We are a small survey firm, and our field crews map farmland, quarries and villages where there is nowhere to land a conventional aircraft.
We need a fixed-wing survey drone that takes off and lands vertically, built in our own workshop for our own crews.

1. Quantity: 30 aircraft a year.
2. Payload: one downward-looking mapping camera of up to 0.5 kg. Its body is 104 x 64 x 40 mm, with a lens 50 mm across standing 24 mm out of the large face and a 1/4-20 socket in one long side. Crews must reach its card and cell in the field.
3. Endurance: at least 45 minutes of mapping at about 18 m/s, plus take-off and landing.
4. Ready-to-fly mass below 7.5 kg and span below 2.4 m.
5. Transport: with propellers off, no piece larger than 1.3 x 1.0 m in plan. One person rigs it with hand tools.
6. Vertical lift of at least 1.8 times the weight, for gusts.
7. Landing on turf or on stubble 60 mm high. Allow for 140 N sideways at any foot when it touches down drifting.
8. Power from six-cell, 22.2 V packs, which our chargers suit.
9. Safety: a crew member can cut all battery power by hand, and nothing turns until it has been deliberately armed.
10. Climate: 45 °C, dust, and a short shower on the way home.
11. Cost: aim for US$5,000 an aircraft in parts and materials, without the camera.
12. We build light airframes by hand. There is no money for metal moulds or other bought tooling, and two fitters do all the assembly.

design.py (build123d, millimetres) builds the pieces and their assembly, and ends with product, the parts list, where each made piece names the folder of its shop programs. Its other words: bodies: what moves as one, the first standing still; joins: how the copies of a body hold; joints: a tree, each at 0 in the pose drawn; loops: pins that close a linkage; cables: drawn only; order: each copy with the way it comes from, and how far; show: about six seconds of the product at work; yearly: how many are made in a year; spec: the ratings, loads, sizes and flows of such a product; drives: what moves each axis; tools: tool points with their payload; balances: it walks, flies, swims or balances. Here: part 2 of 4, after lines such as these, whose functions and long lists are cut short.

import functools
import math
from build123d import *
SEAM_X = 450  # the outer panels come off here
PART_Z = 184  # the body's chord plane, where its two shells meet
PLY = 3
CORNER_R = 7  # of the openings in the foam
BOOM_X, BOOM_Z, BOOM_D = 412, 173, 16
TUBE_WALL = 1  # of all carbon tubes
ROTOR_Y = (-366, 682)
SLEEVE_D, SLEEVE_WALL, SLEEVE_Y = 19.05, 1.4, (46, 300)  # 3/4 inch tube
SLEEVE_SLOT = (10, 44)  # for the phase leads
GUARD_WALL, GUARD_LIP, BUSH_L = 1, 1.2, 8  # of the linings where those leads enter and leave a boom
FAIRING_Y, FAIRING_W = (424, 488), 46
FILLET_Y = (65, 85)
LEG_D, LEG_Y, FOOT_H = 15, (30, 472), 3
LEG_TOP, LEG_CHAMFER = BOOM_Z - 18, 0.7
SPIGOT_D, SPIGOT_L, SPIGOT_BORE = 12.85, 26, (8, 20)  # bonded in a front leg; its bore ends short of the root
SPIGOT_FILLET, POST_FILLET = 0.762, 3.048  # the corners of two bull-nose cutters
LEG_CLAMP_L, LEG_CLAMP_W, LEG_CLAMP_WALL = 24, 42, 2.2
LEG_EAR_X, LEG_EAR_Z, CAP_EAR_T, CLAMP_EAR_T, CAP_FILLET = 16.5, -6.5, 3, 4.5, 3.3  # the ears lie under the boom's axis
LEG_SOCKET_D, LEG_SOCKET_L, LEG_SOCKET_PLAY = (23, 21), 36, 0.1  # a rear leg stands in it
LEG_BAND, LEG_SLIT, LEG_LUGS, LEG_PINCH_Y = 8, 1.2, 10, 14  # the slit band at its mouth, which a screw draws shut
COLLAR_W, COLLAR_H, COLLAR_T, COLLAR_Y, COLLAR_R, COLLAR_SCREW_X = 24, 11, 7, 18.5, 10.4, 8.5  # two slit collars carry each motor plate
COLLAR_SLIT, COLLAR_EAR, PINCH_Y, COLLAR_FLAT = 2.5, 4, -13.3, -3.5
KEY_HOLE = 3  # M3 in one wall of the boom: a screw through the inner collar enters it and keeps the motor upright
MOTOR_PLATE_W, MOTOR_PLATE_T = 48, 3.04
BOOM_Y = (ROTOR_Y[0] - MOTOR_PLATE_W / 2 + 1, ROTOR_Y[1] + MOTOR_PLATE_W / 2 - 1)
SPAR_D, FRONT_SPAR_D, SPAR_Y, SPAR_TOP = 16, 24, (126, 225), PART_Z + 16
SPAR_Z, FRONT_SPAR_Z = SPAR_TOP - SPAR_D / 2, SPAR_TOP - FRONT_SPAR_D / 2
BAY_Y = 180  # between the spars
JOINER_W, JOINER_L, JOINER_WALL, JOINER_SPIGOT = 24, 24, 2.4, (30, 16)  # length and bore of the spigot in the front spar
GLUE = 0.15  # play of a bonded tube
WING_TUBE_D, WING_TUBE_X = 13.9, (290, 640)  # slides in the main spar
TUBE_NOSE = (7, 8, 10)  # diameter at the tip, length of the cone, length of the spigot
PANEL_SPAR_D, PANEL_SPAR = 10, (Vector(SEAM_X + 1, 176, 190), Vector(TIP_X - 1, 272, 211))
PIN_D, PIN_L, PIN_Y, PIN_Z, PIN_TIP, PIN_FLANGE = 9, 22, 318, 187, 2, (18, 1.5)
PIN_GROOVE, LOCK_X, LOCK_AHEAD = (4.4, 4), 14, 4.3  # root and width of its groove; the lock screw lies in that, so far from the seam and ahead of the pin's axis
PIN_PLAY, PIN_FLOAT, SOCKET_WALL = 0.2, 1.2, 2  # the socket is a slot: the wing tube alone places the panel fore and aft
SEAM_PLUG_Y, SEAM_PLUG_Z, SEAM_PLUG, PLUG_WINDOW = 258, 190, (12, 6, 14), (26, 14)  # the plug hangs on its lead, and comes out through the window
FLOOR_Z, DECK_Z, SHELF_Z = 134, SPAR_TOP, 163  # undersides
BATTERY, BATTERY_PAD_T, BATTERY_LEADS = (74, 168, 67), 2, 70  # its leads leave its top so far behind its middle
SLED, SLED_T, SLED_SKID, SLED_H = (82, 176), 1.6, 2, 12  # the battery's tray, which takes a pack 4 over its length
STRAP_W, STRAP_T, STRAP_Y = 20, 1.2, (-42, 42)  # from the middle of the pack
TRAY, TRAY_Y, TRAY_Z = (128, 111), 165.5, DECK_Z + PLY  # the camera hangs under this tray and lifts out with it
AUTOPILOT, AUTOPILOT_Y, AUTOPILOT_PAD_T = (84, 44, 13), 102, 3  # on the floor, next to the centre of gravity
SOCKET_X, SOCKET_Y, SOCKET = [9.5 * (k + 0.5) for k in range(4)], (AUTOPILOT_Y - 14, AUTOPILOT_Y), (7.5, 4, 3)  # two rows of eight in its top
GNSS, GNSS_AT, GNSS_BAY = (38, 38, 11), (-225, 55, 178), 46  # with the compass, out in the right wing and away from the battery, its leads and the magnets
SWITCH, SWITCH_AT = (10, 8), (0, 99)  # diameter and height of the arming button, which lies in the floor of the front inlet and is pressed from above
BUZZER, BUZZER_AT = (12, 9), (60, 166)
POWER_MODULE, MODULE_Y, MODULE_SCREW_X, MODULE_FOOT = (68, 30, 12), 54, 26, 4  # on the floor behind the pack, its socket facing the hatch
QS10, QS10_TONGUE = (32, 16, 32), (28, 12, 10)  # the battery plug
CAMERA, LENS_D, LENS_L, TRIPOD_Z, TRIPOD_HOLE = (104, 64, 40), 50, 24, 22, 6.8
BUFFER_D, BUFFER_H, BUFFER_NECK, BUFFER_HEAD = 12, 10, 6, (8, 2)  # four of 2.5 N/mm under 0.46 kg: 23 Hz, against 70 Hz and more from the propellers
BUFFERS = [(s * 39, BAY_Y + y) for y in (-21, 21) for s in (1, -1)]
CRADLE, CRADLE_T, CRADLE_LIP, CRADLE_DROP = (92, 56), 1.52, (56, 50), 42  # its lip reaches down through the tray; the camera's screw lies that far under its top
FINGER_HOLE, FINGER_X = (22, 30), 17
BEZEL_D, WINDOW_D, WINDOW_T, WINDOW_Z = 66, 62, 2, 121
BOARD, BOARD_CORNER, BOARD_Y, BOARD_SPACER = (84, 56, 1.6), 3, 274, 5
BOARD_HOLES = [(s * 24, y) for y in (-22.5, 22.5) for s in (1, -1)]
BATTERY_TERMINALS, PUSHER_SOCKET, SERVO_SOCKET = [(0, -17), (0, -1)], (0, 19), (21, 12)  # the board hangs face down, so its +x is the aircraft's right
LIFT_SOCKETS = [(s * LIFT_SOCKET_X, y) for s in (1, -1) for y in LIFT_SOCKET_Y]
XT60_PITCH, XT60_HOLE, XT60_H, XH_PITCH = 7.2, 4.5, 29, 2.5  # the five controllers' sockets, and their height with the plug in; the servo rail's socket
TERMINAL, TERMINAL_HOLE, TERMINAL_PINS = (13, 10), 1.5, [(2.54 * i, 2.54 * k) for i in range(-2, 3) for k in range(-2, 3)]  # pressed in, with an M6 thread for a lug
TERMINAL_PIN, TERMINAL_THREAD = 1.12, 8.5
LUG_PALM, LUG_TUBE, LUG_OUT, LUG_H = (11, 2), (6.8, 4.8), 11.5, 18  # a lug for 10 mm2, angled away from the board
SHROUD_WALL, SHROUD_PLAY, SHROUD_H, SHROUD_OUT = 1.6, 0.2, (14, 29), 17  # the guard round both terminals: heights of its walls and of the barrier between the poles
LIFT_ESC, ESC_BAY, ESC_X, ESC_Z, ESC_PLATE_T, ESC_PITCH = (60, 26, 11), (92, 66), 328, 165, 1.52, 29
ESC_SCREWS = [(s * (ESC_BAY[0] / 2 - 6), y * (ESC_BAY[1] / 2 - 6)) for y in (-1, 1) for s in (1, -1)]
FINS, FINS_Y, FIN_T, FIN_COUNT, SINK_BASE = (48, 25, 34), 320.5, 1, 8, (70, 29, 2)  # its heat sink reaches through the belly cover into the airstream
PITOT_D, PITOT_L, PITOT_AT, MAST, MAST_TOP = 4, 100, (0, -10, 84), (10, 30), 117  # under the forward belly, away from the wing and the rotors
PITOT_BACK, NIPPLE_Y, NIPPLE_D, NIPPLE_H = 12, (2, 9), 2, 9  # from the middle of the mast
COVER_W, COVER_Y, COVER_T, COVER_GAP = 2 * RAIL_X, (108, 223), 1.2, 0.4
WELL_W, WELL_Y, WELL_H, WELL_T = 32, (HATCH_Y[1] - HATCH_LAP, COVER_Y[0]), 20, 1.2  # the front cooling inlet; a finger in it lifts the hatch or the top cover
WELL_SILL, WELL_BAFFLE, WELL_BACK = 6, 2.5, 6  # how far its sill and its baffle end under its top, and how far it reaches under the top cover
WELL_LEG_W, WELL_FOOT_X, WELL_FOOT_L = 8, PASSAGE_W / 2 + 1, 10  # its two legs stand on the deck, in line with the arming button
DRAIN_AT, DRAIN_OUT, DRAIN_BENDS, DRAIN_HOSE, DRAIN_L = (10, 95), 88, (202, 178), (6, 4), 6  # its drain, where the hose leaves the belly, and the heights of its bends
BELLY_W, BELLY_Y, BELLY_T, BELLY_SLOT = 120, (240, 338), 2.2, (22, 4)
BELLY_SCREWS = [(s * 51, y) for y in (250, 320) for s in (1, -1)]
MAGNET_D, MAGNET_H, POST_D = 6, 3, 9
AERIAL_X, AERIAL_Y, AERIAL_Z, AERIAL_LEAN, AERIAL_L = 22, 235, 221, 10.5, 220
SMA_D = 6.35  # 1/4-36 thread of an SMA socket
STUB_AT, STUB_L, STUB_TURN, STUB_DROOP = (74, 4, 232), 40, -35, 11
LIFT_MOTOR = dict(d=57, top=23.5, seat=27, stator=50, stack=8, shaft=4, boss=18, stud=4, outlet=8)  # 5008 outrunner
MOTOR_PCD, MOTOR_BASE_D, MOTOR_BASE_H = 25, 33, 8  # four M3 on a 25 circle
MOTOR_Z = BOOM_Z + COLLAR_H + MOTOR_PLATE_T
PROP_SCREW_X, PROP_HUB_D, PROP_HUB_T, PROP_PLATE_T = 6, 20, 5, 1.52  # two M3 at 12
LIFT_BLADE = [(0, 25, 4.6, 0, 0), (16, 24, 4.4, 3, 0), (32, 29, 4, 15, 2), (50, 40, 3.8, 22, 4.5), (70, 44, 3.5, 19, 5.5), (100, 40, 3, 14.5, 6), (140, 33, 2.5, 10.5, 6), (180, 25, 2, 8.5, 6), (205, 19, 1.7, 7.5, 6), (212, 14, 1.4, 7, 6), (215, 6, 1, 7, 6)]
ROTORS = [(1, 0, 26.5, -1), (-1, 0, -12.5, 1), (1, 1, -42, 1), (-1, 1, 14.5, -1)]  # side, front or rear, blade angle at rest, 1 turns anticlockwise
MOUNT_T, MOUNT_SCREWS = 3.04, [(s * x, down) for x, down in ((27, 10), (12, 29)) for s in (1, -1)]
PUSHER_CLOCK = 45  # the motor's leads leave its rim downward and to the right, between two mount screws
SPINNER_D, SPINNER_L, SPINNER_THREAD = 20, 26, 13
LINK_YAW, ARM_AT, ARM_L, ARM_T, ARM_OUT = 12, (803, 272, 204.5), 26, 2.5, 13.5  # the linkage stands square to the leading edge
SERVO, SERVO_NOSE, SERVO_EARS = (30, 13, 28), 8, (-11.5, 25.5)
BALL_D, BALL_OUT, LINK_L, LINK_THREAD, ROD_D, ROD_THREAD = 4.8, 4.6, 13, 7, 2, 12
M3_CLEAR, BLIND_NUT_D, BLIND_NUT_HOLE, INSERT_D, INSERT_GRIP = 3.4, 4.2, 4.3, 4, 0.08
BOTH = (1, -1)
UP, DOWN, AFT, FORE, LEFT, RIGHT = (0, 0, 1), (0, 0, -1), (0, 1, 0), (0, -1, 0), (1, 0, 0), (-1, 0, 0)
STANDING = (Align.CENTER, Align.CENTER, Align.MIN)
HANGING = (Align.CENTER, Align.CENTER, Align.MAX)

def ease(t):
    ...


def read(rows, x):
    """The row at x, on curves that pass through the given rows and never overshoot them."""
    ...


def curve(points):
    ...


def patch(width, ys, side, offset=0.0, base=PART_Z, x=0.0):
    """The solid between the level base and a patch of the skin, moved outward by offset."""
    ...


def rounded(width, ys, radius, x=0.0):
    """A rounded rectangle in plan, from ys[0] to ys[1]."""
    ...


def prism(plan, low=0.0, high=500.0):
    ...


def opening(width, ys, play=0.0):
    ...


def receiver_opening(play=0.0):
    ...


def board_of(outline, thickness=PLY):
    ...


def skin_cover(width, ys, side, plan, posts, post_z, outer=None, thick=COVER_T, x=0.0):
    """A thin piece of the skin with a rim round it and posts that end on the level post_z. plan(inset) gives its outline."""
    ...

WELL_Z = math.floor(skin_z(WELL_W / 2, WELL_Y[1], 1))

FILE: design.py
def make_front_vent():
    """A cup, its top at z = 0, that drains through a hose. The air leaves it upward, over a sill under the hatch and over a baffle behind the top cover's rim; the rain stays in it.
    Two legs lead the push on the arming button into the deck."""
    length, drain = WELL_Y[1] - WELL_Y[0], (DRAIN_AT[0], DRAIN_AT[1] - WELL_Y[0], -WELL_H)
    corner, deck, toe = 2 * WELL_T, DECK_Z + PLY - WELL_Z, WELL_FOOT_X + WELL_FOOT_L
    with BuildPart() as well:
        Box(WELL_W, length + WELL_BACK, WELL_H, align=(Align.CENTER, Align.MIN, Align.MAX))
        fillet(well.edges().filter_by(Axis.Y).group_by(Axis.Z)[0], corner)
        offset(amount=-WELL_T, openings=well.faces().sort_by(Axis.Z)[-1])
        for width, y, run, down in ((WELL_W - 2 * WELL_T, 0, WELL_T, WELL_SILL), (WELL_W, length, 2 * COVER_GAP + COVER_T, WELL_SILL), (WELL_W, length, WELL_BACK, WELL_BAFFLE)):
            with Locations((0, y, 0)):
                Box(width, run, down, align=(Align.CENTER, Align.MIN, Align.MAX), mode=Mode.SUBTRACT)
        with BuildSketch(Plane.XZ.offset(WELL_Y[0] - SWITCH_AT[1])):  # the legs
            Polygon((WELL_W / 2 - corner, -WELL_H), (WELL_FOOT_X, deck), (toe, deck), (toe, deck + corner), (WELL_FOOT_X + corner, deck + corner), (WELL_W / 2, corner - WELL_H), align=None)
            mirror(about=Plane.YZ)
        extrude(amount=WELL_LEG_W / 2, both=True)
        with Locations(drain):
            Cylinder(DRAIN_HOSE[0] / 2 + WELL_T, DRAIN_L, align=HANGING)
            Cylinder((DRAIN_HOSE[0] + GLUE) / 2, DRAIN_L, align=HANGING, mode=Mode.SUBTRACT)  # the hose is glued in
            Cylinder(DRAIN_HOSE[1] / 2, 4 * WELL_T, mode=Mode.SUBTRACT)
        with Locations((SWITCH_AT[0], SWITCH_AT[1] - WELL_Y[0], -WELL_H)):
            Cylinder(SWITCH[0] / 2 + 0.05, 4 * WELL_T, mode=Mode.SUBTRACT)
    return well.part


def make_belly_cover():
    with BuildPart() as cover:
        add(skin_cover(BELLY_W, BELLY_Y, -1, functools.partial(opening, BELLY_W, BELLY_Y), BELLY_SCREWS, SHELF_Z, thick=BELLY_T))
        with Locations(*[(x, y, SHELF_Z) for x, y in BELLY_SCREWS]):
            Cylinder(M3_CLEAR / 2, 10, mode=Mode.SUBTRACT)
        with Locations(*[(x, y, SHELF_Z - 3) for x, y in BELLY_SCREWS]):
            Cylinder(3.2, 60, align=HANGING, mode=Mode.SUBTRACT)
        with BuildSketch(Plane.XY.offset(SHELF_Z)):  # the cooling air leaves by these slots
            with Locations((0, BOARD_Y)):
                with GridLocations(BELLY_W / 2, 11, 2, 4):
                    SlotOverall(*BELLY_SLOT)
            with Locations((0, FINS_Y)):  # the heat sink's fins pass
                RectangleRounded(FINS[0] + 2, FINS[1] + 2, 1)
        extrude(amount=-60, mode=Mode.SUBTRACT)
    return cover.part


def make_receiver_mount():
    """Closes its opening flush with the lower skin; the satellite receiver sticks level on its posts, and looks up through the foam"""
    x, y, z = GNSS_AT
    posts = [(x + s * GNSS[0] / 3, y + t * GNSS[1] / 3) for s in BOTH for t in BOTH]
    with BuildPart() as mount:
        add(skin_cover(GNSS_BAY, (y - GNSS_BAY / 2, y + GNSS_BAY / 2), -1, lambda inset: receiver_opening(inset - COVER_GAP + GLUE / 2), posts, z, x=x))
    return mount.part


def make_camera_bezel():
    with BuildPart() as bezel:
        add(patch(BEZEL_D + 10, (BAY_Y - BEZEL_D / 2 - 5, BAY_Y + BEZEL_D / 2 + 5), -1, 0, WINDOW_Z + WINDOW_T + 1))
        with Locations((0, BAY_Y, WINDOW_Z)):
            Cylinder(BEZEL_D / 2, 60, mode=Mode.INTERSECT)
            Cylinder(WINDOW_D / 2 - 2.5, 60, mode=Mode.SUBTRACT)
            Cylinder(WINDOW_D / 2 + 0.1, 10, align=STANDING, mode=Mode.SUBTRACT)
    return bezel.part


CRADLE_BEND_Y = CRADLE_T - CAMERA[1] / 2  # where the lip's radius starts


def cradle_base():
    with BuildSketch(mode=Mode.PRIVATE) as base:
        RectangleRounded(*CRADLE, 6)
        with Locations((0, CRADLE_BEND_Y)):
            Rectangle(CRADLE_LIP[0], 10, align=(Align.CENTER, Align.MIN))
        with GridLocations(2 * FINGER_X, 0, 2, 1):
            RectangleRounded(*FINGER_HOLE, 8, mode=Mode.SUBTRACT)
        with Locations(*[(x, y - BAY_Y) for x, y in BUFFERS]):
            Circle(BUFFER_NECK / 2, mode=Mode.SUBTRACT)
    return base.sketch


def make_camera_cradle():
    """Fitted lip down. The camera is screwed to the lip on the bench, and is lifted by the web between the finger holes"""
    with BuildPart() as cradle:
        extrude(cradle_base(), amount=CRADLE_T)
        with BuildSketch(Plane.YZ):
            with Locations((CRADLE_BEND_Y, 2 * CRADLE_T)):
                Circle(2 * CRADLE_T)
                Circle(CRADLE_T, mode=Mode.SUBTRACT)
                Rectangle(10, 10, align=Align.MAX, mode=Mode.INTERSECT)
            with Locations((-CAMERA[1] / 2, 2 * CRADLE_T)):
                Rectangle(CRADLE_T, CRADLE_LIP[1] - 2 * CRADLE_T, align=(Align.MAX, Align.MIN))
        extrude(amount=CRADLE_LIP[0] / 2, both=True)
        with Locations((0, -CAMERA[1] / 2, CRADLE_DROP)):
            Cylinder(TRIPOD_HOLE / 2, 10, rotation=(90, 0, 0), mode=Mode.SUBTRACT)  # for a 1/4-20 camera screw
    return cradle.part


def make_controller_frame():
    with BuildPart() as frame:
        with BuildSketch():
            RectangleRounded(*ESC_BAY, CORNER_R)
            RectangleRounded(ESC_BAY[0] - 4, ESC_BAY[1] - 4, CORNER_R - 2, mode=Mode.SUBTRACT)
            with Locations(*ESC_SCREWS):
                Circle(POST_D / 2 + 0.5)
                Circle((INSERT_D - INSERT_GRIP) / 2, mode=Mode.SUBTRACT)
        extrude(amount=7)
    return frame.part


def make_controller_plate():
    """Heat sink of two lift controllers, in the air under the wing"""
    with BuildSketch() as plate:
        RectangleRounded(*ESC_BAY, CORNER_R)
        with Locations(*ESC_SCREWS):
            Circle(M3_CLEAR / 2, mode=Mode.SUBTRACT)
        with GridLocations(ESC_BAY[0] - 14, 0, 2, 1):
            SlotOverall(30, 4, rotation=90, mode=Mode.SUBTRACT)
    return board_of(plate.sketch, ESC_PLATE_T)


def make_pitot_mast():
    """The tube is glued into the groove in its foot"""
    foot, pitch = PITOT_D / 2 + 0.5, NIPPLE_Y[1] - NIPPLE_Y[0]
    with BuildPart() as mast:
        with BuildSketch(Plane.XY.offset(-foot)):
            SlotOverall(MAST[1], MAST[0], rotation=90)
        extrude(amount=MAST_TOP - PITOT_AT[2] + foot)
        fillet(mast.faces().sort_by(Axis.Z)[0].edges(), 1.2)
        for z, width in ((0, NIPPLE_D + 0.6), (PITOT_D, MAST[0] - 3)):  # for the two nipples, for their hoses
            with BuildSketch(Plane.XY.offset(z)):
                with Locations((0, sum(NIPPLE_Y) / 2)):
                    SlotCenterToCenter(pitch, width, rotation=90)
            extrude(amount=40, mode=Mode.SUBTRACT)
        with BuildSketch(Plane.XZ.offset(-PITOT_BACK - 0.2)):
            with Locations((0, -foot)):
                SlotCenterToCenter(2 * foot, PITOT_D + GLUE, rotation=90)
        extrude(amount=MAST[1], mode=Mode.SUBTRACT)
    return mast.part


AERIAL_WAY = Vector(math.sin(math.radians(AERIAL_LEAN)), 0, math.cos(math.radians(AERIAL_LEAN)))
AERIAL_PAD = 2.5


def make_aerial_mount():
    """A roof with a socket in each slope"""
    roof = lambda x, down=0.0: (x, AERIAL_Z - TRAY_Z - down / AERIAL_WAY.Z - (x - AERIAL_X) * AERIAL_WAY.X / AERIAL_WAY.Z)
    with BuildPart() as mount:
        with BuildSketch(Plane.XZ):
            Polygon((0, 0), (12, 0), (12, 2), (9, 2), roof(9, AERIAL_PAD), roof(31, AERIAL_PAD), (31, 0), (38, 0), (38, 2), (33, 2), roof(33), roof(7), (7, 2), (0, 2), align=None)
            mirror(about=Plane.YZ)
        extrude(amount=6, both=True)
        for s in BOTH:
            with Locations(Plane((s * AERIAL_X, 0, AERIAL_Z - TRAY_Z), z_dir=(s * AERIAL_WAY.X, 0, AERIAL_WAY.Z))):
                Cylinder(SMA_D / 2 + 0.12, 8, mode=Mode.SUBTRACT)
    return mount.part


# ================================================================ Booms, legs and spar fittings

def bore(diameter, length, lead=0.6):
    """A hole along z about the origin, with a lead-in at both ends."""
    with BuildPart(mode=Mode.PRIVATE) as hole:
        with BuildSketch(Plane.XZ):
            r, h = diameter / 2, length / 2
            Polygon((0, -h - 1), (r + lead, -h - 1), (r + lead, -h), (r, lead - h), (r, h - lead), (r + lead, h), (r + lead, h + 1), (0, h + 1), align=None)
        revolve(axis=Axis.Z)
    return hole.part


SLEEVE_L = SLEEVE_Y[1] - SLEEVE_Y[0]


def make_boom_sleeve():
    """Along x from its front end; both boom tubes are bonded into it."""
    with BuildPart() as sleeve:
        with BuildSketch(Plane.YZ):
            Circle(SLEEVE_D / 2)
            Circle(SLEEVE_D / 2 - SLEEVE_WALL, mode=Mode.SUBTRACT)
        extrude(amount=SLEEVE_L)
        with BuildSketch():
            with Locations((BAY_Y - SLEEVE_Y[0], 0)):
                SlotOverall(*SLEEVE_SLOT[::-1])
        extrude(amount=SLEEVE_D, mode=Mode.SUBTRACT)
    return sleeve.part


def make_sleeve_liner():
    """Keeps the phase leads off the edge of the sleeve's slot"""
    width, length = (size - GLUE for size in SLEEVE_SLOT)
    with BuildPart() as liner:
        for grown, inside in ((2 * GUARD_LIP, SLEEVE_D + GLUE), (0, SLEEVE_D - 2 * SLEEVE_WALL)):  # the lip lies on the tube, the neck passes its wall
            with BuildPart():
                with BuildSketch():
                    SlotOverall(length + grown, width + grown)
                    SlotOverall(length - 2 * GUARD_WALL, width - 2 * GUARD_WALL, mode=Mode.SUBTRACT)
                extrude(amount=SLEEVE_D / 2 + GUARD_LIP)
                Cylinder(inside / 2, 2 * length, rotation=(0, 90, 0), mode=Mode.SUBTRACT)
        fillet(liner.faces().sort_by(Axis.Z)[-1].inner_wires()[0].edges(), 0.8)
    return liner.part


def make_boom_bush():
    """Keeps the phase leads off the edge of the carbon at the boom's mouth"""
    radius = BOOM_D / 2 - TUBE_WALL - GLUE / 2
    with BuildPart() as bush:
        Cylinder(radius, BUSH_L, align=HANGING)
        Cylinder(BOOM_D / 2 - 0.2, GUARD_LIP, align=STANDING)  # the motor's collars pass over it
        Cylinder(radius - GUARD_WALL, 3 * BUSH_L, mode=Mode.SUBTRACT)
        fillet(bush.edges().group_by(Axis.Z)[-1].sort_by(SortBy.RADIUS)[0], 0.8)
    return bush.part


def make_spar_joiner():
    """Bonded round the sleeve and the main spar that crosses above it"""
    rise = SPAR_Z - BOOM_Z
    with BuildPart() as joiner:
        with BuildSketch(Plane.XZ):
            Circle(JOINER_W / 2)
            Rectangle(JOINER_W, rise + JOINER_L, align=(Align.CENTER, Align.MIN))
        extrude(amount=JOINER_L / 2, both=True)
        with BuildSketch(Plane.YZ):
            with Locations((0, rise)):
                Circle(JOINER_L / 2)
                Rectangle(JOINER_L, rise + JOINER_W, align=(Align.CENTER, Align.MAX))
        extrude(amount=JOINER_W, both=True, mode=Mode.INTERSECT)
        add(bore(SLEEVE_D + GLUE, JOINER_L), rotation=(90, 0, 0), mode=Mode.SUBTRACT)
        with Locations((0, 0, rise)):
            add(bore(SPAR_D + GLUE, JOINER_W), rotation=(0, 90, 0), mode=Mode.SUBTRACT)
    return joiner.part


def make_front_joiner():
    """Bonded round the sleeve; its spigot points along -x and is bonded in the front spar"""
    rise, (length, hollow) = FRONT_SPAR_Z - BOOM_Z, JOINER_SPIGOT
    with BuildPart() as joiner:
        with BuildSketch(Plane.XZ):
            Circle(JOINER_W / 2)
            Polygon((-JOINER_W / 2, 0), (JOINER_W / 2, 0), (JOINER_W / 2, rise - 4), (-JOINER_W / 2, rise + JOINER_L / 2 + 4), align=None)
        extrude(amount=JOINER_L / 2, both=True)
        with BuildSketch(Plane.YZ):
            with Locations((0, rise)):
                Circle(JOINER_L / 2)
                Rectangle(JOINER_L, rise + JOINER_W, align=(Align.CENTER, Align.MAX))
        extrude(amount=JOINER_W, both=True, mode=Mode.INTERSECT)
        with BuildSketch(Plane.YZ.offset(-JOINER_W / 2)):
            with Locations((0, rise)):
                Circle(FRONT_SPAR_D / 2 - TUBE_WALL - GLUE / 2)
        extrude(amount=-length)
        chamfer(joiner.edges().group_by(Axis.X)[0], 1)
        with BuildSketch(Plane.YZ.offset(-JOINER_W / 2)):
            with Locations((0, rise)):
                Circle(hollow / 2)
        extrude(amount=-length, mode=Mode.SUBTRACT)
        add(bore(SLEEVE_D + GLUE, JOINER_L), rotation=(90, 0, 0), mode=Mode.SUBTRACT)
    return joiner.part


def make_tube_nose():
    """Leads the wing tube into the main spar from 3 mm aside"""
    (tip, cone, spigot), r = TUBE_NOSE, WING_TUBE_D / 2 - TUBE_WALL - GLUE / 2
    with BuildPart() as nose:
        with BuildSketch(Plane.XZ):
            Polygon((2, -spigot), (r - 0.6, -spigot), (r, 0.6 - spigot), (r, 0), (WING_TUBE_D / 2 - 0.1, 0), (WING_TUBE_D / 2 - 0.1, 1), (tip / 2, cone), (2, cone), align=None)
        revolve(axis=Axis.Z)
    return nose.part


def make_boom_fillet():
    """Closes the boom's channel at the leading edge."""
    with BuildPart() as filler:
        with BuildSketch(Plane.XY.offset(5)):
            add(rounded(SLEEVE_D, (0, FILLET_Y[1] - FILLET_Y[0]), 3))
        extrude(amount=PART_Z - BOOM_Z - 5)
        Cylinder((SLEEVE_D + GLUE) / 2, 100, rotation=(90, 0, 0), mode=Mode.SUBTRACT)
    return filler.part


def make_leg_clamp():
    """Comes off its cap with the leg. At 140 N its spigot's root bears 104 MPa, or 170 in the fillet, against a yield of 276."""
    top, under, r = LEG_TOP - BOOM_Z, LEG_EAR_Z - CLAMP_EAR_T, SPIGOT_D / 2
    with BuildPart() as clamp:
        with Locations((0, 0, under)):
            Box(LEG_CLAMP_W, LEG_CLAMP_L, CLAMP_EAR_T, align=STANDING)
        with BuildSketch(Plane.XZ) as post:
            Polygon((0, LEG_EAR_Z), (LEG_CLAMP_L / 2 - 1, LEG_EAR_Z), (LEG_CLAMP_L / 2 - 1, under), (LEG_D / 2, under), (LEG_D / 2, top), (r, top), (r, top - SPIGOT_L + 1), (r - 1, top - SPIGOT_L), (0, top - SPIGOT_L), align=None)
            for corner, radius in (((LEG_D / 2, under), POST_FILLET), ((r, top), SPIGOT_FILLET)):
                fillet(post.vertices().sort_by_distance(corner)[0], radius)
        revolve(axis=Axis.Z)
        with Locations((0, 0, top - SPIGOT_L)):
            Cylinder(SPIGOT_BORE[0] / 2, SPIGOT_BORE[1], align=STANDING, mode=Mode.SUBTRACT)
        Cylinder((BOOM_D + GLUE) / 2, 2 * LEG_CLAMP_L, rotation=(90, 0, 0), mode=Mode.SUBTRACT)
        with GridLocations(2 * LEG_EAR_X, 0, 2, 1):
            Cylinder(1.5, 2 * BOOM_D, mode=Mode.SUBTRACT)  # M3
    return clamp.part


def cap_outline():
    """Seen along the boom, whose axis is the origin."""
    half = BOOM_D / 2 + LEG_CLAMP_WALL
    with BuildSketch(mode=Mode.PRIVATE) as outline:
        Circle(half)
        Rectangle(2 * half, half, align=(Align.CENTER, Align.MAX))
        with Locations((0, LEG_EAR_Z)):
            Rectangle(LEG_CLAMP_W, CAP_EAR_T, align=(Align.CENTER, Align.MIN))
            Rectangle(LEG_CLAMP_W, half, align=(Align.CENTER, Align.MAX), mode=Mode.SUBTRACT)
        with Locations((0, LEG_EAR_Z + CAP_EAR_T)):  # the roots of the ears
            Rectangle(2 * (half + CAP_FILLET), CAP_FILLET, align=(Align.CENTER, Align.MIN))
        with Locations(*[(s * (half + CAP_FILLET), LEG_EAR_Z + CAP_EAR_T + CAP_FILLET) for s in BOTH]):
            Circle(CAP_FILLET, mode=Mode.SUBTRACT)
        Circle((BOOM_D + GLUE) / 2, mode=Mode.SUBTRACT)
        Rectangle(BOOM_D + GLUE, half, align=(Align.CENTER, Align.MAX), mode=Mode.SUBTRACT)
    return outline.sketch


def make_leg_cap():
    """Straddles the boom along z, and is bonded to it: at 140 N on the foot its 600 mm2 of epoxy bear 5 MPa."""
    with BuildPart() as cap:
        extrude(cap_outline(), amount=LEG_CLAMP_L / 2, both=True)
        with GridLocations(2 * LEG_EAR_X, 0, 2, 1):
            Cylinder(M3_CLEAR / 2, 2 * BOOM_D, rotation=(90, 0, 0), mode=Mode.SUBTRACT)
    return cap.part


FAIRING_ROWS = [(0, FAIRING_W, 19, -16), (22, 45, 19, -16), (44, 39, 17.5, -15), (FAIRING_Y[1] - FAIRING_Y[0], 27, 13.5, -12.5)]  # y, width, top, bottom


def fairing_body(wall):
    with BuildPart(mode=Mode.PRIVATE) as body:
        for k, (y, width, top, bottom) in enumerate(FAIRING_ROWS):
            with BuildSketch(Plane.XZ.offset(-y + wall * (k in (0, len(FAIRING_ROWS) - 1)))):
                with Locations((0, (top + bottom) / 2)):
                    RectangleRounded(width - 2 * wall, top - bottom - 2 * wall, 12.5 - wall)
        loft()
    return body.part


LEG_PINCH_Z = LEG_TOP - BOOM_Z - LEG_SOCKET_L + LEG_BAND / 2


def leg_socket():
    """Under the boom's axis. Its closed part takes the leg's moment, with 22 MPa at 140 N against the nylon's 48; the band only keeps the leg in."""
    floor, (root, mouth), r = LEG_TOP - BOOM_Z, (d / 2 for d in LEG_SOCKET_D), (LEG_D + LEG_SOCKET_PLAY) / 2
    end = floor - LEG_SOCKET_L
    with BuildPart(mode=Mode.PRIVATE) as socket:
        with BuildSketch(Plane.YZ):  # the lugs
            with Locations((LEG_PINCH_Y - 4, LEG_PINCH_Z)):
                RectangleRounded(16, LEG_BAND, 2)
        extrude(amount=LEG_LUGS / 2, both=True)
        with BuildSketch(Plane.XZ):
            Polygon((0, 4), (root, 4), (root, floor), (mouth, end), (0, end), align=None)
        revolve(axis=Axis.Z)
        with BuildSketch(Plane.XZ):
            Polygon((0, floor), (r, floor), (r, end + 0.6), (r + 0.6, end), (0, end), align=None)
        revolve(axis=Axis.Z, mode=Mode.SUBTRACT)
        with Locations((0, 0, end)):
            Box(LEG_SLIT, 2 * LEG_PINCH_Y, LEG_BAND, align=(Align.CENTER, Align.MIN, Align.MIN), mode=Mode.SUBTRACT)
        with Locations((0, 0, end + LEG_BAND)):
            Box(2 * root, root, LEG_SLIT, align=(Align.CENTER, Align.MIN, Align.MIN), mode=Mode.SUBTRACT)
        with Locations((0, LEG_PINCH_Y, LEG_PINCH_Z)):
            Cylinder(M3_CLEAR / 2, LEG_LUGS, rotation=(0, 90, 0), mode=Mode.SUBTRACT)
    return socket.part


def make_boom_fairing():
    """Where the boom leaves the trailing edge; it carries the rear leg."""
    length = FAIRING_ROWS[-1][0]
    with BuildPart() as fairing:
        add(fairing_body(0))
        add(fairing_body(1.5), mode=Mode.SUBTRACT)
        with BuildSketch(Plane.XZ):
            Circle(BOOM_D / 2 + 1.6)
        extrude(amount=-length)
        add(prism(rounded(FAIRING_W + 0.2, (0, 2 * length), CORNER_R), -50, 50), mode=Mode.INTERSECT)
        with Locations((0, LEG_Y[1] - FAIRING_Y[0], 0)):
            add(leg_socket())
        with Locations((0, length / 2, 0)):
            add(bore(BOOM_D + GLUE, length), rotation=(90, 0, 0), mode=Mode.SUBTRACT)
    return fairing.part


def collar_outline():
    """Seen along the boom, whose axis is the origin."""
    ears, bottom = COLLAR_SLIT + 2 * COLLAR_EAR, PINCH_Y - 3.5
    with BuildSketch(mode=Mode.PRIVATE) as outline:
        Circle(COLLAR_R)
        with Locations((0, COLLAR_H)):
            Rectangle(COLLAR_W, COLLAR_H - COLLAR_FLAT, align=(Align.CENTER, Align.MAX))
        with BuildLine():  # the flanks run from the block's lower corners onto the ring
            Polyline((-COLLAR_W / 2, COLLAR_FLAT), (COLLAR_W / 2, COLLAR_FLAT), PolarLine((0, 0), COLLAR_R, -49, mode=Mode.PRIVATE) @ 1, PolarLine((0, 0), COLLAR_R, 229, mode=Mode.PRIVATE) @ 1, close=True)
        make_face()
        Rectangle(ears, -bottom, align=(Align.CENTER, Align.MAX))
        fillet([v for v in outline.vertices() if abs(abs(v.X) - ears / 2) < 0.01 and v.Y > bottom], 1.7)
        fillet([v for v in outline.vertices() if v.Y in (COLLAR_H, bottom)], 1)
        Circle(BOOM_D / 2, mode=Mode.SUBTRACT)
        Rectangle(COLLAR_SLIT, -2 * bottom, align=(Align.CENTER, Align.MAX), mode=Mode.SUBTRACT)
    return outline.sketch


M3_DRILL, COLLAR_TAP, COLLAR_DRILL = 2.5, 5.8, 7

def make_motor_collar():
    with BuildPart() as collar:
        extrude(collar_outline(), amount=COLLAR_T / 2, both=True)
        with Locations(*[Plane((s * COLLAR_SCREW_X, COLLAR_H, 0), z_dir=AFT) for s in BOTH]):
            Cylinder(1.5, COLLAR_TAP, align=HANGING, mode=Mode.SUBTRACT)  # M3
            Cylinder(M3_DRILL / 2, COLLAR_DRILL, align=HANGING, mode=Mode.SUBTRACT)
        with Locations(Plane((0, PINCH_Y, 0), z_dir=LEFT)):
            Cylinder(M3_CLEAR / 2, COLLAR_W, align=STANDING, mode=Mode.SUBTRACT)
            Cylinder(1.5, COLLAR_W, align=HANGING, mode=Mode.SUBTRACT)  # M3
        with Locations(Plane.YZ):
            Cylinder(1.5, COLLAR_W, align=STANDING, mode=Mode.SUBTRACT)  # M3, for the key screw
    return collar.part


def make_motor_plate():
    with BuildSketch() as plate:
        RectangleRounded(MOTOR_PLATE_W, MOTOR_PLATE_W, 4)
        Circle(6, mode=Mode.SUBTRACT)
        with PolarLocations(MOTOR_PCD / 2, 4, 45):
            Circle(M3_CLEAR / 2, mode=Mode.SUBTRACT)
        with GridLocations(2 * COLLAR_SCREW_X, 2 * COLLAR_Y, 2, 2):
            Circle(M3_CLEAR / 2, mode=Mode.SUBTRACT)
        with GridLocations(35, 0, 2, 1):
            SlotOverall(24, 6, rotation=90, mode=Mode.SUBTRACT)
    return board_of(plate.sketch, MOTOR_PLATE_T)


def make_propeller_plate():
    with BuildSketch() as plate:
        SlotOverall(PROP_HUB_D, 9)
        Circle(2.1, mode=Mode.SUBTRACT)
        with GridLocations(2 * PROP_SCREW_X, 0, 2, 1):
            Circle(1.6, mode=Mode.SUBTRACT)
    return board_of(plate.sketch, PROP_PLATE_T)


SUNK_HEAD = 6.72  # ISO 10642, M3
PUSHER_SCREWS = [tuple(place.position)[:2] for place in PolarLocations(MOTOR_PCD / 2, 4, 45 + PUSHER_CLOCK).local_locations]


def make_pusher_plate():
    """Its y points down"""
    (x1, y1), _, (x2, y2), _ = MOUNT_SCREWS
    with BuildPart() as plate:
        with BuildSketch():
            Polygon((0, -MOTOR_PCD / 2), (x1, y1), (x2, y2), (-x2, y2), (-x1, y1), align=None)
            offset(amount=6.5)
            Circle(3.5, mode=Mode.SUBTRACT)
            with Locations(*MOUNT_SCREWS, *PUSHER_SCREWS):
                Circle(M3_CLEAR / 2, mode=Mode.SUBTRACT)
            with Locations((0, y2 - 3)):
                Circle(5.5, mode=Mode.SUBTRACT)
        extrude(amount=MOUNT_T)
        with Locations(*PUSHER_SCREWS):
            Cone(SUNK_HEAD / 2, 0, SUNK_HEAD / 2, align=STANDING, mode=Mode.SUBTRACT)
    return plate.part


SPINNER_NOSE = (3, 8, 30)  # radius at the tip, length of the straight, radius of the flank
SPINNER_HOLE, SPINNER_DRILL = (2.5, 20.5), 16  # diameter and place of the hole for a tommy bar; depth of the tap's hole


def make_spinner_nut():
    tip, straight, flank = SPINNER_NOSE
    with BuildPart() as nut:
        with BuildSketch(Plane.XZ):
            with BuildLine():
                Polyline((tip, SPINNER_L), (0, SPINNER_L), (0, 0), (SPINNER_D / 2, 0), (SPINNER_D / 2, straight))
                RadiusArc((SPINNER_D / 2, straight), (tip, SPINNER_L), -flank)
            make_face()
        revolve(axis=Axis.Z)
        Cylinder(3, SPINNER_THREAD, align=STANDING, mode=Mode.SUBTRACT)  # M6
        Cylinder(2.5, SPINNER_DRILL, align=STANDING, mode=Mode.SUBTRACT)
        with Locations((0, 0, SPINNER_HOLE[1])):
            Cylinder(SPINNER_HOLE[0] / 2, SPINNER_D, rotation=(90, 0, 0), mode=Mode.SUBTRACT)
    return nut.part


def make_wing_pin():
    """Sets the panel's incidence; z = 0 is the seam. Its flange is bonded behind the root rib, and its groove takes the lock screw however it is turned"""
    with BuildPart() as pin:
        with Locations((0, 0, -PLY)):
            Cylinder(PIN_D / 2, PLY + PIN_L, align=STANDING)
            Cylinder(PIN_FLANGE[0] / 2, PIN_FLANGE[1], align=HANGING)
        chamfer(pin.edges().group_by(Axis.Z)[-1], PIN_TIP)
        with BuildSketch(Plane.XY.offset(LOCK_X)):
            Circle(PIN_D)
            Circle(PIN_GROOVE[0] / 2, mode=Mode.SUBTRACT)
        extrude(amount=PIN_GROOVE[1] / 2, both=True, mode=Mode.SUBTRACT)
    return pin.part


SOCKET_HALF, LOCK_SEAT = 9.5, 5.7  # from the pin's axis: top and bottom, the seats of the screw's head and of its nut


def make_wing_socket():
    """Behind the seam rib, with a pilot through it: z along the pin, x aft. It is the same above and below, and serves both sides"""
    slot, lock, mouth = PIN_D + PIN_PLAY, (-LOCK_AHEAD, LOCK_X - PLY), Plane.XY.offset(0.2 - PLY)
    with BuildPart() as socket:
        with BuildSketch():
            RectangleRounded(30, 2 * SOCKET_HALF, 3)
        extrude(amount=SOCKET_WALL)
        with BuildSketch(mouth):
            SlotCenterToCenter(PIN_FLOAT, slot + 2 * SOCKET_WALL)
        extrude(amount=PIN_L)
        with BuildSketch(Plane.XZ):
            with Locations(lock):
                Circle(5)
        extrude(amount=SOCKET_HALF, both=True)
        with BuildSketch(mouth):
            SlotCenterToCenter(PIN_FLOAT, slot)
        extrude(amount=PIN_L, mode=Mode.SUBTRACT)
        chamfer(socket.faces().sort_by(Axis.Z)[0].inner_wires()[0].edges(), 1)
        with BuildSketch(Plane.XZ):
            with Locations(lock):
                Circle(M3_CLEAR / 2)
        extrude(amount=SOCKET_HALF, both=True, mode=Mode.SUBTRACT)
        for s in BOTH:
            with BuildSketch(Plane.XZ.offset(s * LOCK_SEAT)):
                with Locations(lock):
                    RegularPolygon(2.85, 6, major_radius=False)  # traps an M3 lock nut
            extrude(amount=s * SOCKET_HALF, mode=Mode.SUBTRACT)
    return socket.part


def make_power_board():
    """The bare distribution board"""
    with BuildPart() as board:
        with BuildSketch():
            RectangleRounded(*BOARD[:2], BOARD_CORNER)
            with Locations(*BOARD_HOLES):
                Circle(1.6, mode=Mode.SUBTRACT)
            with Locations(PUSHER_SOCKET, *LIFT_SOCKETS):
                with GridLocations(0, XT60_PITCH, 1, 2):
                    Circle(XT60_HOLE / 2, mode=Mode.SUBTRACT)
            with Locations(*BATTERY_TERMINALS):
                with Locations(*TERMINAL_PINS):
                    Circle(TERMINAL_HOLE / 2, mode=Mode.SUBTRACT)
        extrude(amount=BOARD[2])
    return board.part


def make_terminal_guard():
    """Stands on the board round both terminals. Each lug lies in a channel that keeps it from turning, and a barrier higher than screws and lugs parts the poles"""
    pitch, pocket = BATTERY_TERMINALS[1][1] - BATTERY_TERMINALS[0][1], TERMINAL[0] + 2 * SHROUD_PLAY
    half, width, shelf = pocket / 2 + SHROUD_WALL, pitch + pocket + 2 * SHROUD_WALL, TERMINAL[1] - SHROUD_PLAY
    with BuildPart() as guard:
        Box(2 * half, width, SHROUD_H[0], align=STANDING)
        with Locations((-half, 0, shelf - SHROUD_WALL)):  # over the regulator's parts
            for across, top in ((width, SHROUD_H[0]), (pitch - pocket, SHROUD_H[1])):
                Box(half + SHROUD_OUT, across, top - shelf + SHROUD_WALL, align=(Align.MIN, Align.CENTER, Align.MIN))
        with GridLocations(0, pitch, 1, 2):
            Box(pocket, pocket, SHROUD_H[0], align=STANDING, mode=Mode.SUBTRACT)
            with Locations((0, 0, shelf)):
                Box(SHROUD_OUT, LUG_PALM[0] + 2 * SHROUD_PLAY + 0.6, SHROUD_H[0], align=(Align.MIN, Align.CENTER, Align.MIN), mode=Mode.SUBTRACT)
    return guard.part


# ================================================================ Bought: drives

def motor_base(size):
    """Stands on z = 0, with four M3 on a 25 circle and the seats of two bearings."""
    with BuildPart() as base:
        Cylinder(MOTOR_BASE_D / 2, MOTOR_BASE_H, align=STANDING)
        with BuildSketch(Plane.XY.offset(MOTOR_BASE_H)):
            Circle(size["stator"] / 2 + 1)
            with PolarLocations(size["stator"] / 2 - 2.5, 8, 22.5):
                SlotOverall(size["stator"] / 5, 3, rotation=90, mode=Mode.SUBTRACT)
        extrude(amount=-2)
        Box(size["outlet"], size["stator"] / 2, MOTOR_BASE_H, align=(Align.CENTER, Align.MAX, Align.MIN))  # the leads leave at -y
        Cylinder(8, size["top"] - 2.5, align=STANDING)
        Cylinder(5, size["top"], align=STANDING, mode=Mode.SUBTRACT)
        for z, depth in ((0, bearing_z(size)[0] + BEARING[1]), (bearing_z(size)[1], 10)):
            with Locations((0, 0, z)):
                Cylinder(BEARING[0] / 2, depth, align=STANDING, mode=Mode.SUBTRACT)
        with PolarLocations(MOTOR_PCD / 2, 4, 45):
            Cylinder(1.5, MOTOR_BASE_H, align=STANDING, mode=Mode.SUBTRACT)
    return base.part


BEARING = (12, 4)


def bearing_z(size):
    return 2, size["top"] - 2.6 - BEARING[1]


def motor_bearing(size):
    with BuildPart() as bearing:
        Cylinder(BEARING[0] / 2, BEARING[1], align=STANDING)
        Cylinder(size["shaft"] / 2 + 0.02, BEARING[1], align=STANDING, mode=Mode.SUBTRACT)
        for z in (0, BEARING[1]):  # shields
            with BuildSketch(Plane.XY.offset(z)):
                Circle(BEARING[0] / 2 - 0.8)
                Circle(size["shaft"] / 2 + 1, mode=Mode.SUBTRACT)
            extrude(amount=0.3, both=True, mode=Mode.SUBTRACT)
    return bearing.part


def motor_windings(size):
    with BuildPart() as stator:
        with Locations((0, 0, (MOTOR_BASE_H + size["top"] - 2) / 2)):
            Cylinder(size["stator"] / 2, size["stack"])  # the steel teeth's tips
            Cylinder(size["stator"] / 2 - 1.5, size["top"] - MOTOR_BASE_H - 3)  # the coils stand out above and below
            Cylinder(8, size["top"], mode=Mode.SUBTRACT)
            with PolarLocations(size["stator"] / 4 + 6, 12):
                Box(size["stator"] / 2 - 10, 1.6, size["top"], mode=Mode.SUBTRACT)  # between twelve coils
    return stator.part


def motor_bell(size, screws=False):
    inside, top = size["stator"] / 2 + 0.3, size["top"]
    with BuildPart() as bell:
        with BuildSketch(Plane.XY.offset(MOTOR_BASE_H + 0.6)):
            Circle(size["d"] / 2)
            Circle(inside, mode=Mode.SUBTRACT)
            with PolarLocations(inside, 14):
                Rectangle(4, 1.5, mode=Mode.SUBTRACT)  # between fourteen magnets
        extrude(amount=top - MOTOR_BASE_H - 2.1)
        with BuildSketch(Plane.XY.offset(top - 1.5)):
            Circle(size["d"] / 2)
            with PolarLocations((size["boss"] / 2 + inside) / 2 + 1, 6, 30):
                RectangleRounded(inside - size["boss"] / 2 - 4, inside / 2, 2, mode=Mode.SUBTRACT)  # air windows between six spokes
        extrude(amount=1.5)
        chamfer(bell.edges().group_by(Axis.Z)[-1].sort_by(SortBy.LENGTH)[-1], 1)
        for radius, low, high in ((size["boss"] / 2, top - 2, size["seat"]), (size["shaft"] / 2 + 1, top - 2.55, top), (size["shaft"] / 2 + 1, 1.2, 1.95), (size["shaft"] / 2, 0.6, size["seat"] + size["stud"])):
            with Locations((0, 0, low)):  # propeller seat, shoulder, circlip, shaft
                Cylinder(radius, high - low, align=STANDING)
        chamfer(bell.edges().group_by(Axis.Z)[-1], 0.4)
        if screws:
            with Locations(*[(s * PROP_SCREW_X, 0, size["seat"]) for s in BOTH]):
                Cylinder(1.5, 4.5, align=HANGING, mode=Mode.SUBTRACT)
    return bell.part


def propeller(rows, hub_t, centre, hand):
    """Two blades along x on a hub that stands on z = 0; it pulls toward +z when it turns anticlockwise (hand 1) or clockwise."""
    sections = []
    for k in range(-21, 22):
        share, way = abs(k) / 21, math.copysign(1, k)
        r, chord, thick, pitch, rise = read(rows, rows[-1][0] * (0.35 * share + 0.65 * ease(share)))
        c, s, fuller = math.cos(math.radians(pitch)), way * math.sin(math.radians(pitch)), way * 0.35 * ease(r / 30)
        flat = [(chord / 2 * math.cos(t), thick / 2 * math.sin(t) * (1 + fuller * math.cos(t))) for t in (i * math.pi / 8 for i in range(17))]
        points = [(way * r, hand * (u * c - v * s), hub_t / 2 + rise + u * s + v * c) for u, v in flat]
        sections.append(Wire([curve(points[:9]), curve(points[8:])]))
    with BuildPart() as prop:
        add(Solid.make_loft(sections))
        Cylinder(PROP_HUB_D / 2, hub_t, align=STANDING)
        Cylinder(centre / 2 + 0.03, 3 * hub_t, mode=Mode.SUBTRACT)
        if rows is LIFT_BLADE:
            with GridLocations(2 * PROP_SCREW_X, 0, 2, 1):
                Cylinder(1.6, 3 * hub_t, mode=Mode.SUBTRACT)
    return prop.part


def make_servo_case():
    """Ears on z = 0, the output along z, the longer end toward +x."""
    middle = SERVO[0] / 2 - SERVO_NOSE
    with BuildPart() as case:
        with Locations((middle, 0, 8)):
            Box(*SERVO, align=HANGING)
        fillet(case.edges().filter_by(Axis.Z), 1)
        with Locations((middle, 0, 0)):
            Box(SERVO_EARS[1] - SERVO_EARS[0] + 5, SERVO[1] - 2, 2, align=STANDING)
        Cylinder(5.5, 10, align=STANDING)
        Cylinder(2.53, 10, align=STANDING, mode=Mode.SUBTRACT)
        with Locations(*[(u, 0) for u in SERVO_EARS]):
            Cylinder(1.1, 10, mode=Mode.SUBTRACT)
    return case.part


def make_servo_arm():
    """The splined output with its arm along +x."""
    with BuildPart() as arm:
        with BuildSketch(Plane.XY.offset(ARM_OUT)):
            Circle(4)
            with Locations((ARM_L, 0)):
                Circle(2.8)
            make_hull()
            with Locations((ARM_L, 0)):
                Circle(1.1, mode=Mode.SUBTRACT)
        extrude(amount=ARM_T / 2, both=True)
        for radius, low, high in ((2.5, 0.1, ARM_OUT), (3.6, 10.1, ARM_OUT), (2.2, ARM_OUT, ARM_OUT + 2.5)):  # shaft, hub, screw
            with Locations((0, 0, low)):
                Cylinder(radius, high - low, align=STANDING)
    return arm.part


BALL_STUD = 5.5


def make_link_ball():
    with BuildPart() as ball:
        Cylinder(1, BALL_STUD, align=HANGING)
        with BuildSketch():
            RegularPolygon(2, 6, major_radius=False)
        extrude(amount=1.2)
        Cylinder(1.1, BALL_OUT, align=STANDING)
        with Locations((0, 0, BALL_OUT)):
            Sphere(BALL_D / 2)
    return ball.part


def make_link_socket():
    with BuildPart() as socket:
        Cylinder(3.5, 3.2)
        with BuildSketch(Plane.YZ.offset(3)):
            Circle(1.9)
        extrude(amount=LINK_L - 3)
        Sphere(BALL_D / 2 + 0.03, mode=Mode.SUBTRACT)
        with BuildSketch(Plane.YZ.offset(LINK_L)):
            Circle(ROD_D / 2)
        extrude(amount=-LINK_THREAD - 1, mode=Mode.SUBTRACT)
    return socket.part


# ================================================================ Bought: tubes and electrics

def tube(diameter, length):
    """Roll-wrapped carbon, standing on z = 0."""
    with BuildPart() as piece:
        Cylinder(diameter / 2, length, align=STANDING)
        Cylinder(diameter / 2 - TUBE_WALL, length, align=STANDING, mode=Mode.SUBTRACT)
    return piece.part


KEY_AT = ROTOR_Y[0] + COLLAR_Y - BOOM_Y[0]


def boom(length, side):
    """A plain carbon tube. Once its motor is levelled and clamped, a 2.5 drill with a depth stop and then an M3 tap are run through the collar's key thread and on through its wall"""
    with BuildPart() as piece:
        add(tube(BOOM_D, length))
        with Locations(Plane((0, 0, KEY_AT), z_dir=(side, 0, 0))):
            Cylinder(KEY_HOLE / 2, BOOM_D, align=STANDING, mode=Mode.SUBTRACT)
    return piece.part


def make_leg():
    """Its top is deburred inside, and clears the fillet of the spigot."""
    with BuildPart() as leg:
        add(tube(*TUBES["Leg"]))
        chamfer(leg.edges().group_by(Axis.Z)[-1].sort_by(SortBy.RADIUS)[0], LEG_CHAMFER)
    return leg.part


def make_foot():
    with BuildPart() as plug:
        Cylinder(LEG_D / 2, FOOT_H, align=STANDING)
        fillet(plug.edges().group_by(Axis.Z)[0], 1.2)
        Cylinder(LEG_D / 2 - TUBE_WALL - 1.2, FOOT_H + 11, align=STANDING)
        with Locations(*[(0, 0, FOOT_H + 2 + 2.4 * k) for k in range(4)]):
            Cylinder(LEG_D / 2 - TUBE_WALL + 0.04, 0.9, align=STANDING)  # soft ribs, drawn as they lie folded in the tube
    return plug.part


def case(size, edge=1.5):
    """A cased module standing on z = 0."""
    with BuildPart() as module:
        Box(*size, align=STANDING)
        fillet(module.edges().filter_by(Axis.Z), edge)
        chamfer(module.edges().group_by(Axis.Z)[-1], min(edge / 2, 1))
    return module.part


def make_autopilot():
    with BuildPart() as module:
        add(case(AUTOPILOT, 4))
        with Locations(*[(s * x, y - AUTOPILOT_Y, AUTOPILOT[2]) for x in SOCKET_X for y in SOCKET_Y for s in BOTH]):
            Box(*SOCKET, align=HANGING, mode=Mode.SUBTRACT)
    return module.part


def make_heat_sink():
    """Its base stands on z = 0 and its fins hang below."""
    with BuildPart() as sink:
        Box(*SINK_BASE, align=STANDING)
        with GridLocations((FINS[0] - FIN_T) / (FIN_COUNT - 1), 0, FIN_COUNT, 1):
            Box(FIN_T, FINS[1], FINS[2], align=HANGING)
    return sink.part


def controller(size):
    """A speed controller standing on its heat spreader, with fins in its top; the supply comes in at -x, with its plus toward -y."""
    with BuildPart() as module:
        add(case(size))
        with Locations((6, 0, size[2])):
            with GridLocations(0, 4, 1, round(size[1] / 4) - 2):
                Box(size[0] - 26, 2, 4, mode=Mode.SUBTRACT)
    return module.part


def make_battery():
    with BuildPart() as pack:
        Box(*BATTERY, align=STANDING)
        fillet(pack.edges().filter_by(Axis.Y), 3)
    return pack.part


def make_strap():
    """Round the battery, its pad and its tray's plate, whose underside is z = 0."""
    height = SLED_T + BATTERY_PAD_T + BATTERY[2]
    with BuildPart() as strap:
        with BuildSketch(Plane.XZ) as loop:
            for grown, mode in ((STRAP_T, Mode.ADD), (0, Mode.SUBTRACT)):
                with BuildSketch(mode=mode) as ring:
                    with Locations((0, height / 2)):
                        Rectangle(BATTERY[0] + 2 * grown, height + 2 * grown)
                    fillet(ring.vertices().group_by(Axis.Y)[-1], 3 + grown)
        extrude(amount=STRAP_W / 2, both=True)
    return strap.part


PLUG_IN = 6


def make_power_module():
    """Current sensor and 5 V supply, with a QS10 socket in its top; the heavy leads leave at -x."""
    with BuildPart() as module:
        add(case(POWER_MODULE))
        with Locations((0, 0, POWER_MODULE[2])):
            Box(*(size + 0.1 for size in QS10_TONGUE), align=HANGING, mode=Mode.SUBTRACT)
        with Locations(*[(s * MODULE_SCREW_X, 0, MODULE_FOOT) for s in BOTH]):
            Cylinder(M3_CLEAR / 2, 2 * MODULE_FOOT, mode=Mode.SUBTRACT)
            Cylinder(3.3, POWER_MODULE[2], align=STANDING, mode=Mode.SUBTRACT)
    return module.part


def plug(size, tongue, reach):
    """A plug along z, whose tongue reaches below z = 0."""
    with BuildPart() as body:
        Box(*size, align=STANDING)
        chamfer(body.edges().filter_by(Axis.Z), 0.8)
        Box(*tongue, reach, align=HANGING)
        chamfer(body.edges().group_by(Axis.Z)[0], 0.6)
    return body.part


def make_power_terminal():
    """Stands on the board's face, z = 0; its square pins are pressed in, and their corners bite the holes' plating."""
    with BuildPart() as terminal:
        Box(TERMINAL[0], TERMINAL[0], TERMINAL[1], align=STANDING)
        with Locations(*TERMINAL_PINS):
            Box(TERMINAL_PIN, TERMINAL_PIN, 3.5, align=HANGING)
        with Locations((0, 0, TERMINAL[1])):
            Cylinder(3, TERMINAL_THREAD, align=HANGING, mode=Mode.SUBTRACT)  # M6
    return terminal.part


def make_lug():
    """Its palm lies on z = 0 round the screw."""
    (width, thick), (outside, inside) = LUG_PALM, LUG_TUBE
    with BuildPart() as lug:
        with BuildSketch(Plane.XZ) as bent:
            Polygon((-width / 2, 0), (LUG_OUT + thick / 2, 0), (LUG_OUT + thick / 2, LUG_H / 3), (LUG_OUT - thick / 2, LUG_H / 3), (LUG_OUT - thick / 2, thick), (-width / 2, thick), align=None)
            for corner, radius in (((LUG_OUT + thick / 2, 0), 2 * thick), ((LUG_OUT - thick / 2, thick), thick)):
                fillet(bent.vertices().sort_by_distance(corner)[0], radius)
        extrude(amount=width / 2, both=True)
        fillet(lug.edges().filter_by(Axis.Z).group_by(Axis.X)[0], width / 2 - 0.5)
        Cylinder(3.2, 3 * thick, mode=Mode.SUBTRACT)
        with Locations((LUG_OUT, 0, LUG_H)):
            Cylinder(outside / 2, 2 * LUG_H / 3 + 1, align=HANGING)
            Cylinder(inside / 2, LUG_H / 2, align=HANGING, mode=Mode.SUBTRACT)
    return lug.part


SEAM_TONGUE = (8, 3)


def make_servo_socket():
    with BuildPart() as socket:
        Box(*SEAM_PLUG, align=HANGING)
        Box(SEAM_TONGUE[0] + 0.1, SEAM_TONGUE[1] + 0.1, PLUG_IN + 0.5, align=HANGING, mode=Mode.SUBTRACT)
    return socket.part


def make_camera():
    """Looks down; z = 0 is the face round the lens."""
    with BuildPart() as camera:
        Box(*CAMERA, align=STANDING)
        fillet(camera.edges(), 3)
        Cylinder(LENS_D / 2, LENS_L, align=HANGING)
        chamfer(camera.edges().group_by(Axis.Z)[0], 1.5)
        with Locations((0, 0, -LENS_L)):
            Cone(LENS_D / 2 - 5, 10, 4, align=STANDING, mode=Mode.SUBTRACT)
        with Locations((0, -CAMERA[1] / 2, TRIPOD_Z)):
            Cylinder(6.35 / 2, 13, rotation=(90, 0, 0), mode=Mode.SUBTRACT)  # 1/4-20 tripod socket
    return camera.part


def make_buffer():
    """A hollow silicone ball about the origin, with a neck and a head at each end which button into the plates."""
    neck, (head, thick), h = BUFFER_NECK / 2, BUFFER_HEAD, BUFFER_H / 2
    with BuildPart() as buffer:
        with BuildSketch(Plane.XZ):
            with BuildLine():
                Polyline((head / 2, h), (neck, h), (neck, h + PLY), (head / 2, h + PLY), (neck - 0.5, h + PLY + thick), (1.5, h + PLY + thick), (1.5, h - 1.5))
                ThreePointArc((1.5, h - 1.5), (BUFFER_D / 2 - 1.5, 0), (1.5, 1.5 - h))
                Polyline((1.5, 1.5 - h), (1.5, -h - PLY - thick), (neck - 0.5, -h - PLY - thick), (head / 2, -h - PLY), (neck, -h - PLY), (neck, -h), (head / 2, -h))
                ThreePointArc((head / 2, -h), (BUFFER_D / 2, 0), (head / 2, h))
            make_face()
        revolve(axis=Axis.Z)
    return buffer.part


def turned(*profile):
    """A round bought part from its half section: (radius, z), from the axis round to the axis."""
    with BuildPart() as piece:
        with BuildSketch(Plane.XZ):
            Polygon(*profile, align=None)
        revolve(axis=Axis.Z)
    return piece.part


SMA_TOP, SMA_PLUG = 11, (6, 19)


def make_aerial_socket():
    """SMA, angled; z = 0 is the outer face of its panel."""
    with BuildPart() as socket:
        with Locations((0, 0, -AERIAL_PAD)):
            Box(8, 8, 8, align=HANGING)
            Cylinder(SMA_D / 2, SMA_TOP + AERIAL_PAD, align=STANDING)
    return socket.part


def make_stub_aerial():
    """Its elbow is the origin; the stub lies along x."""
    with BuildPart() as aerial:
        Cylinder(3.9, 14, align=HANGING)
        Sphere(4.2)
        with Locations(Rotation(0, 90 + STUB_DROOP, 0)):
            add(turned((0, 0), (3.4, 0), (3.4, STUB_L * 0.6), (2.6, STUB_L * 0.7), (2.6, STUB_L - 1), (1.8, STUB_L), (0, STUB_L)))
    return aerial.part


# ================================================================ Bought: fasteners

def screw(d, length, head_d, head_h, key, head="cap"):
    """The shank hangs from z = 0; a countersunk head lies under it."""
    r, tip = d / 2, 0.12 * d
    top = {"cap": [(r, 0), (head_d / 2, 0), (head_d / 2, head_h - tip), (head_d / 2 - tip, head_h)],
           "button": [(r, 0), (head_d / 2, 0), (head_d / 2, 0.15 * head_h), (0.42 * head_d, 0.55 * head_h), (0.25 * head_d, head_h)],
           "sunk": [(r, r - head_d / 2), (head_d / 2, 0)], "none": [(r, 0)]}[head]
    with BuildPart() as piece:
        add(turned((0, -length), (r - tip, -length), (r, tip - length), *top, (0, top[-1][1])))
        with BuildSketch(Plane.XY.offset(top[-1][1])):
            RegularPolygon(key / 2, 6, major_radius=False)
        extrude(amount=-0.4 * d, mode=Mode.SUBTRACT)
    return piece.part


def nut(d, flats, height, collar=0.0):
    with BuildPart() as piece:
        with BuildSketch():
            RegularPolygon(flats / 2, 6, major_radius=False)
        extrude(amount=height)
        if collar:
            Cylinder(flats / 2 - 0.2, height + collar, align=STANDING)
        Cylinder(d / 2, 4 * height, mode=Mode.SUBTRACT)
    return piece.part


def ring(inside, *steps):
    """A bush from steps of (diameter, from z, to z)."""
    with BuildPart() as piece:
        for diameter, low, high in steps:
            with Locations((0, 0, low)):
                Cylinder(diameter / 2, high - low, align=STANDING)
        if inside:
            Cylinder(inside / 2, 100, mode=Mode.SUBTRACT)
    return piece.part


SPRING_WASHER = (9.9, 6.7, 1.6)


def make_spring_washer():
    """DIN 7980, M6, pressed flat."""
    outside, inside, thick = SPRING_WASHER
    with BuildPart() as washer:
        add(ring(inside, (outside, 0, thick)))
        with Locations(Location((outside / 2, 0, thick / 2), (30, 0, 0))):
            Box(outside / 2, 0.3, 4 * thick, mode=Mode.SUBTRACT)
    return washer.part


# ================================================================ Bought pieces, one by one

FRONT_SPAR_X, BOOM_GAP = BOOM_X - JOINER_W / 2, 60  # the leads enter the boom between its two tubes
FRONT_BOOM_L, REAR_BOOM_L = BAY_Y - BOOM_GAP / 2 - BOOM_Y[0], BOOM_Y[1] - BAY_Y - BOOM_GAP / 2
TUBES = {"Main spar": (SPAR_D, 2 * SEAM_X), "Front spar": (FRONT_SPAR_D, 2 * FRONT_SPAR_X), "Wing tube": (WING_TUBE_D, WING_TUBE_X[1] - WING_TUBE_X[0]),
         "Panel spar": (PANEL_SPAR_D, round((PANEL_SPAR[1] - PANEL_SPAR[0]).length)), "Leg": (LEG_D, LEG_TOP - FOOT_H)}
AERIAL_KNOT, TRIPOD_D, TRIPOD_L = 113, 6.35, 6  # the camera screw stands 4.5 out of its plate, to ISO 1222
BLIND_NUT = (9, 0.8, 2.8)  # flange, its thickness, barrel


def make_whip_aerial():
    k = AERIAL_KNOT
    return turned((0, SMA_PLUG[1]), (3.6, SMA_PLUG[1]), (4, SMA_PLUG[1] + 3), (4, k - 9), (5, k - 3), (5, k + 3), (3.2, k + 10), (2.8, AERIAL_L - 1), (2, AERIAL_L), (0, AERIAL_L))


def make_aerial_plug():
    with BuildPart() as piece:
        with BuildSketch(Plane.XY.offset(SMA_PLUG[0])):
            RegularPolygon(4, 6, major_radius=False)
        extrude(amount=7)
        with Locations((0, 0, SMA_PLUG[0])):
            Cylinder(3.4, SMA_PLUG[1] - SMA_PLUG[0], align=STANDING)
            Cylinder(SMA_D / 2, SMA_TOP - SMA_PLUG[0] + 0.6, align=STANDING, mode=Mode.SUBTRACT)
    return piece.part


def make_blind_nut():
    """Its flange lies on z = 0 and its barrel hangs in the plywood; the prongs that keep it from turning are left off"""
    return ring(3, (BLIND_NUT[0], 0, BLIND_NUT[1]), (BLIND_NUT_D, -BLIND_NUT[2], 0))


def make_pitot_tube():
    """Its nose points along z; the nipples for the total and the static pressure stand along y."""
    with BuildPart() as probe:
        add(turned((0, 0), (PITOT_D / 2, 0), (PITOT_D / 2, PITOT_L - 3), (1, PITOT_L), (0.5, PITOT_L), (0.5, PITOT_L - 10), (0, PITOT_L - 10)))
        with Locations(*[Plane((0, 0, PITOT_BACK - y), z_dir=AFT) for y in NIPPLE_Y]):
            Cylinder(NIPPLE_D / 2, NIPPLE_H, align=STANDING)
    return probe.part


def make_safety_switch():
    return ring(0, (SWITCH[0], 0, SWITCH[1]), (6, SWITCH[1], SWITCH[1] + 2))


def make_buzzer():
    return turned((0, 0), (BUZZER[0] / 2, 0), (BUZZER[0] / 2, BUZZER[1]), (1, BUZZER[1]), (1, BUZZER[1] - 2), (0, BUZZER[1] - 2))


def make_thumb_screw():
    """DIN 464, M3 x 8; its knurl is left off"""
    return ring(0, (3, -8, 0), (6, 0, 5), (12, 5, 7.5))


def cap_screw(d, length):
    return screw(d, length, *{2: (3.8, 2, 1.5), 3: (5.5, 3, 2.5), 6: (10, 6, 5)}[d])


def button_screw(length):
    return screw(3, length, 5.7, 1.65, 2, "button")


# ================================================================ Places

def at(point, z_dir=UP, x_dir=None):
    return Plane(Vector(point), x_dir=x_dir or (AFT if abs(Vector(z_dir).normalized().X) > 0.7 else LEFT), z_dir=z_dir).location


def flip(vector, side=-1):
    x, y, z = vector
    return Vector(side * x, y, z)


def pair(point, z_dir=UP, x_dir=None):
    """A place on the left and its mirror image."""
    return [at(flip(point, s), flip(z_dir, s), x_dir and flip(x_dir, s)) for s in BOTH]


def stations(x):
    return [Plane.YZ.offset(s * x).location for s in BOTH]


def each(places, *offsets):
    return [place * (offset if isinstance(offset, Location) else Location(offset)) for place in places for offset in offsets]


def level(spots, z, way=UP):
    return [at((x, y, z), way) for x, y in spots]


OVER = Rotation(180, 0, 0)
MOTORS = [Location((s * BOOM_X, ROTOR_Y[rear], MOTOR_Z), (0, 0, 180 * rear)) for s, rear, *_ in ROTORS]  # the leads leave toward the boom's end
HUBS = [Location((s * BOOM_X, ROTOR_Y[rear], MOTOR_Z), (0, 0, angle)) for s, rear, angle, _ in ROTORS]
SEATS = each(HUBS, (0, 0, LIFT_MOTOR["seat"]))
COLLARS = each(MOTORS, *[at((0, s * COLLAR_Y, BOOM_Z - MOTOR_Z), FORE) for s in BOTH])
CORNERS = [(s / math.sqrt(8), t / math.sqrt(8)) for t in BOTH for s in BOTH]  # of a bolt circle of diameter 1
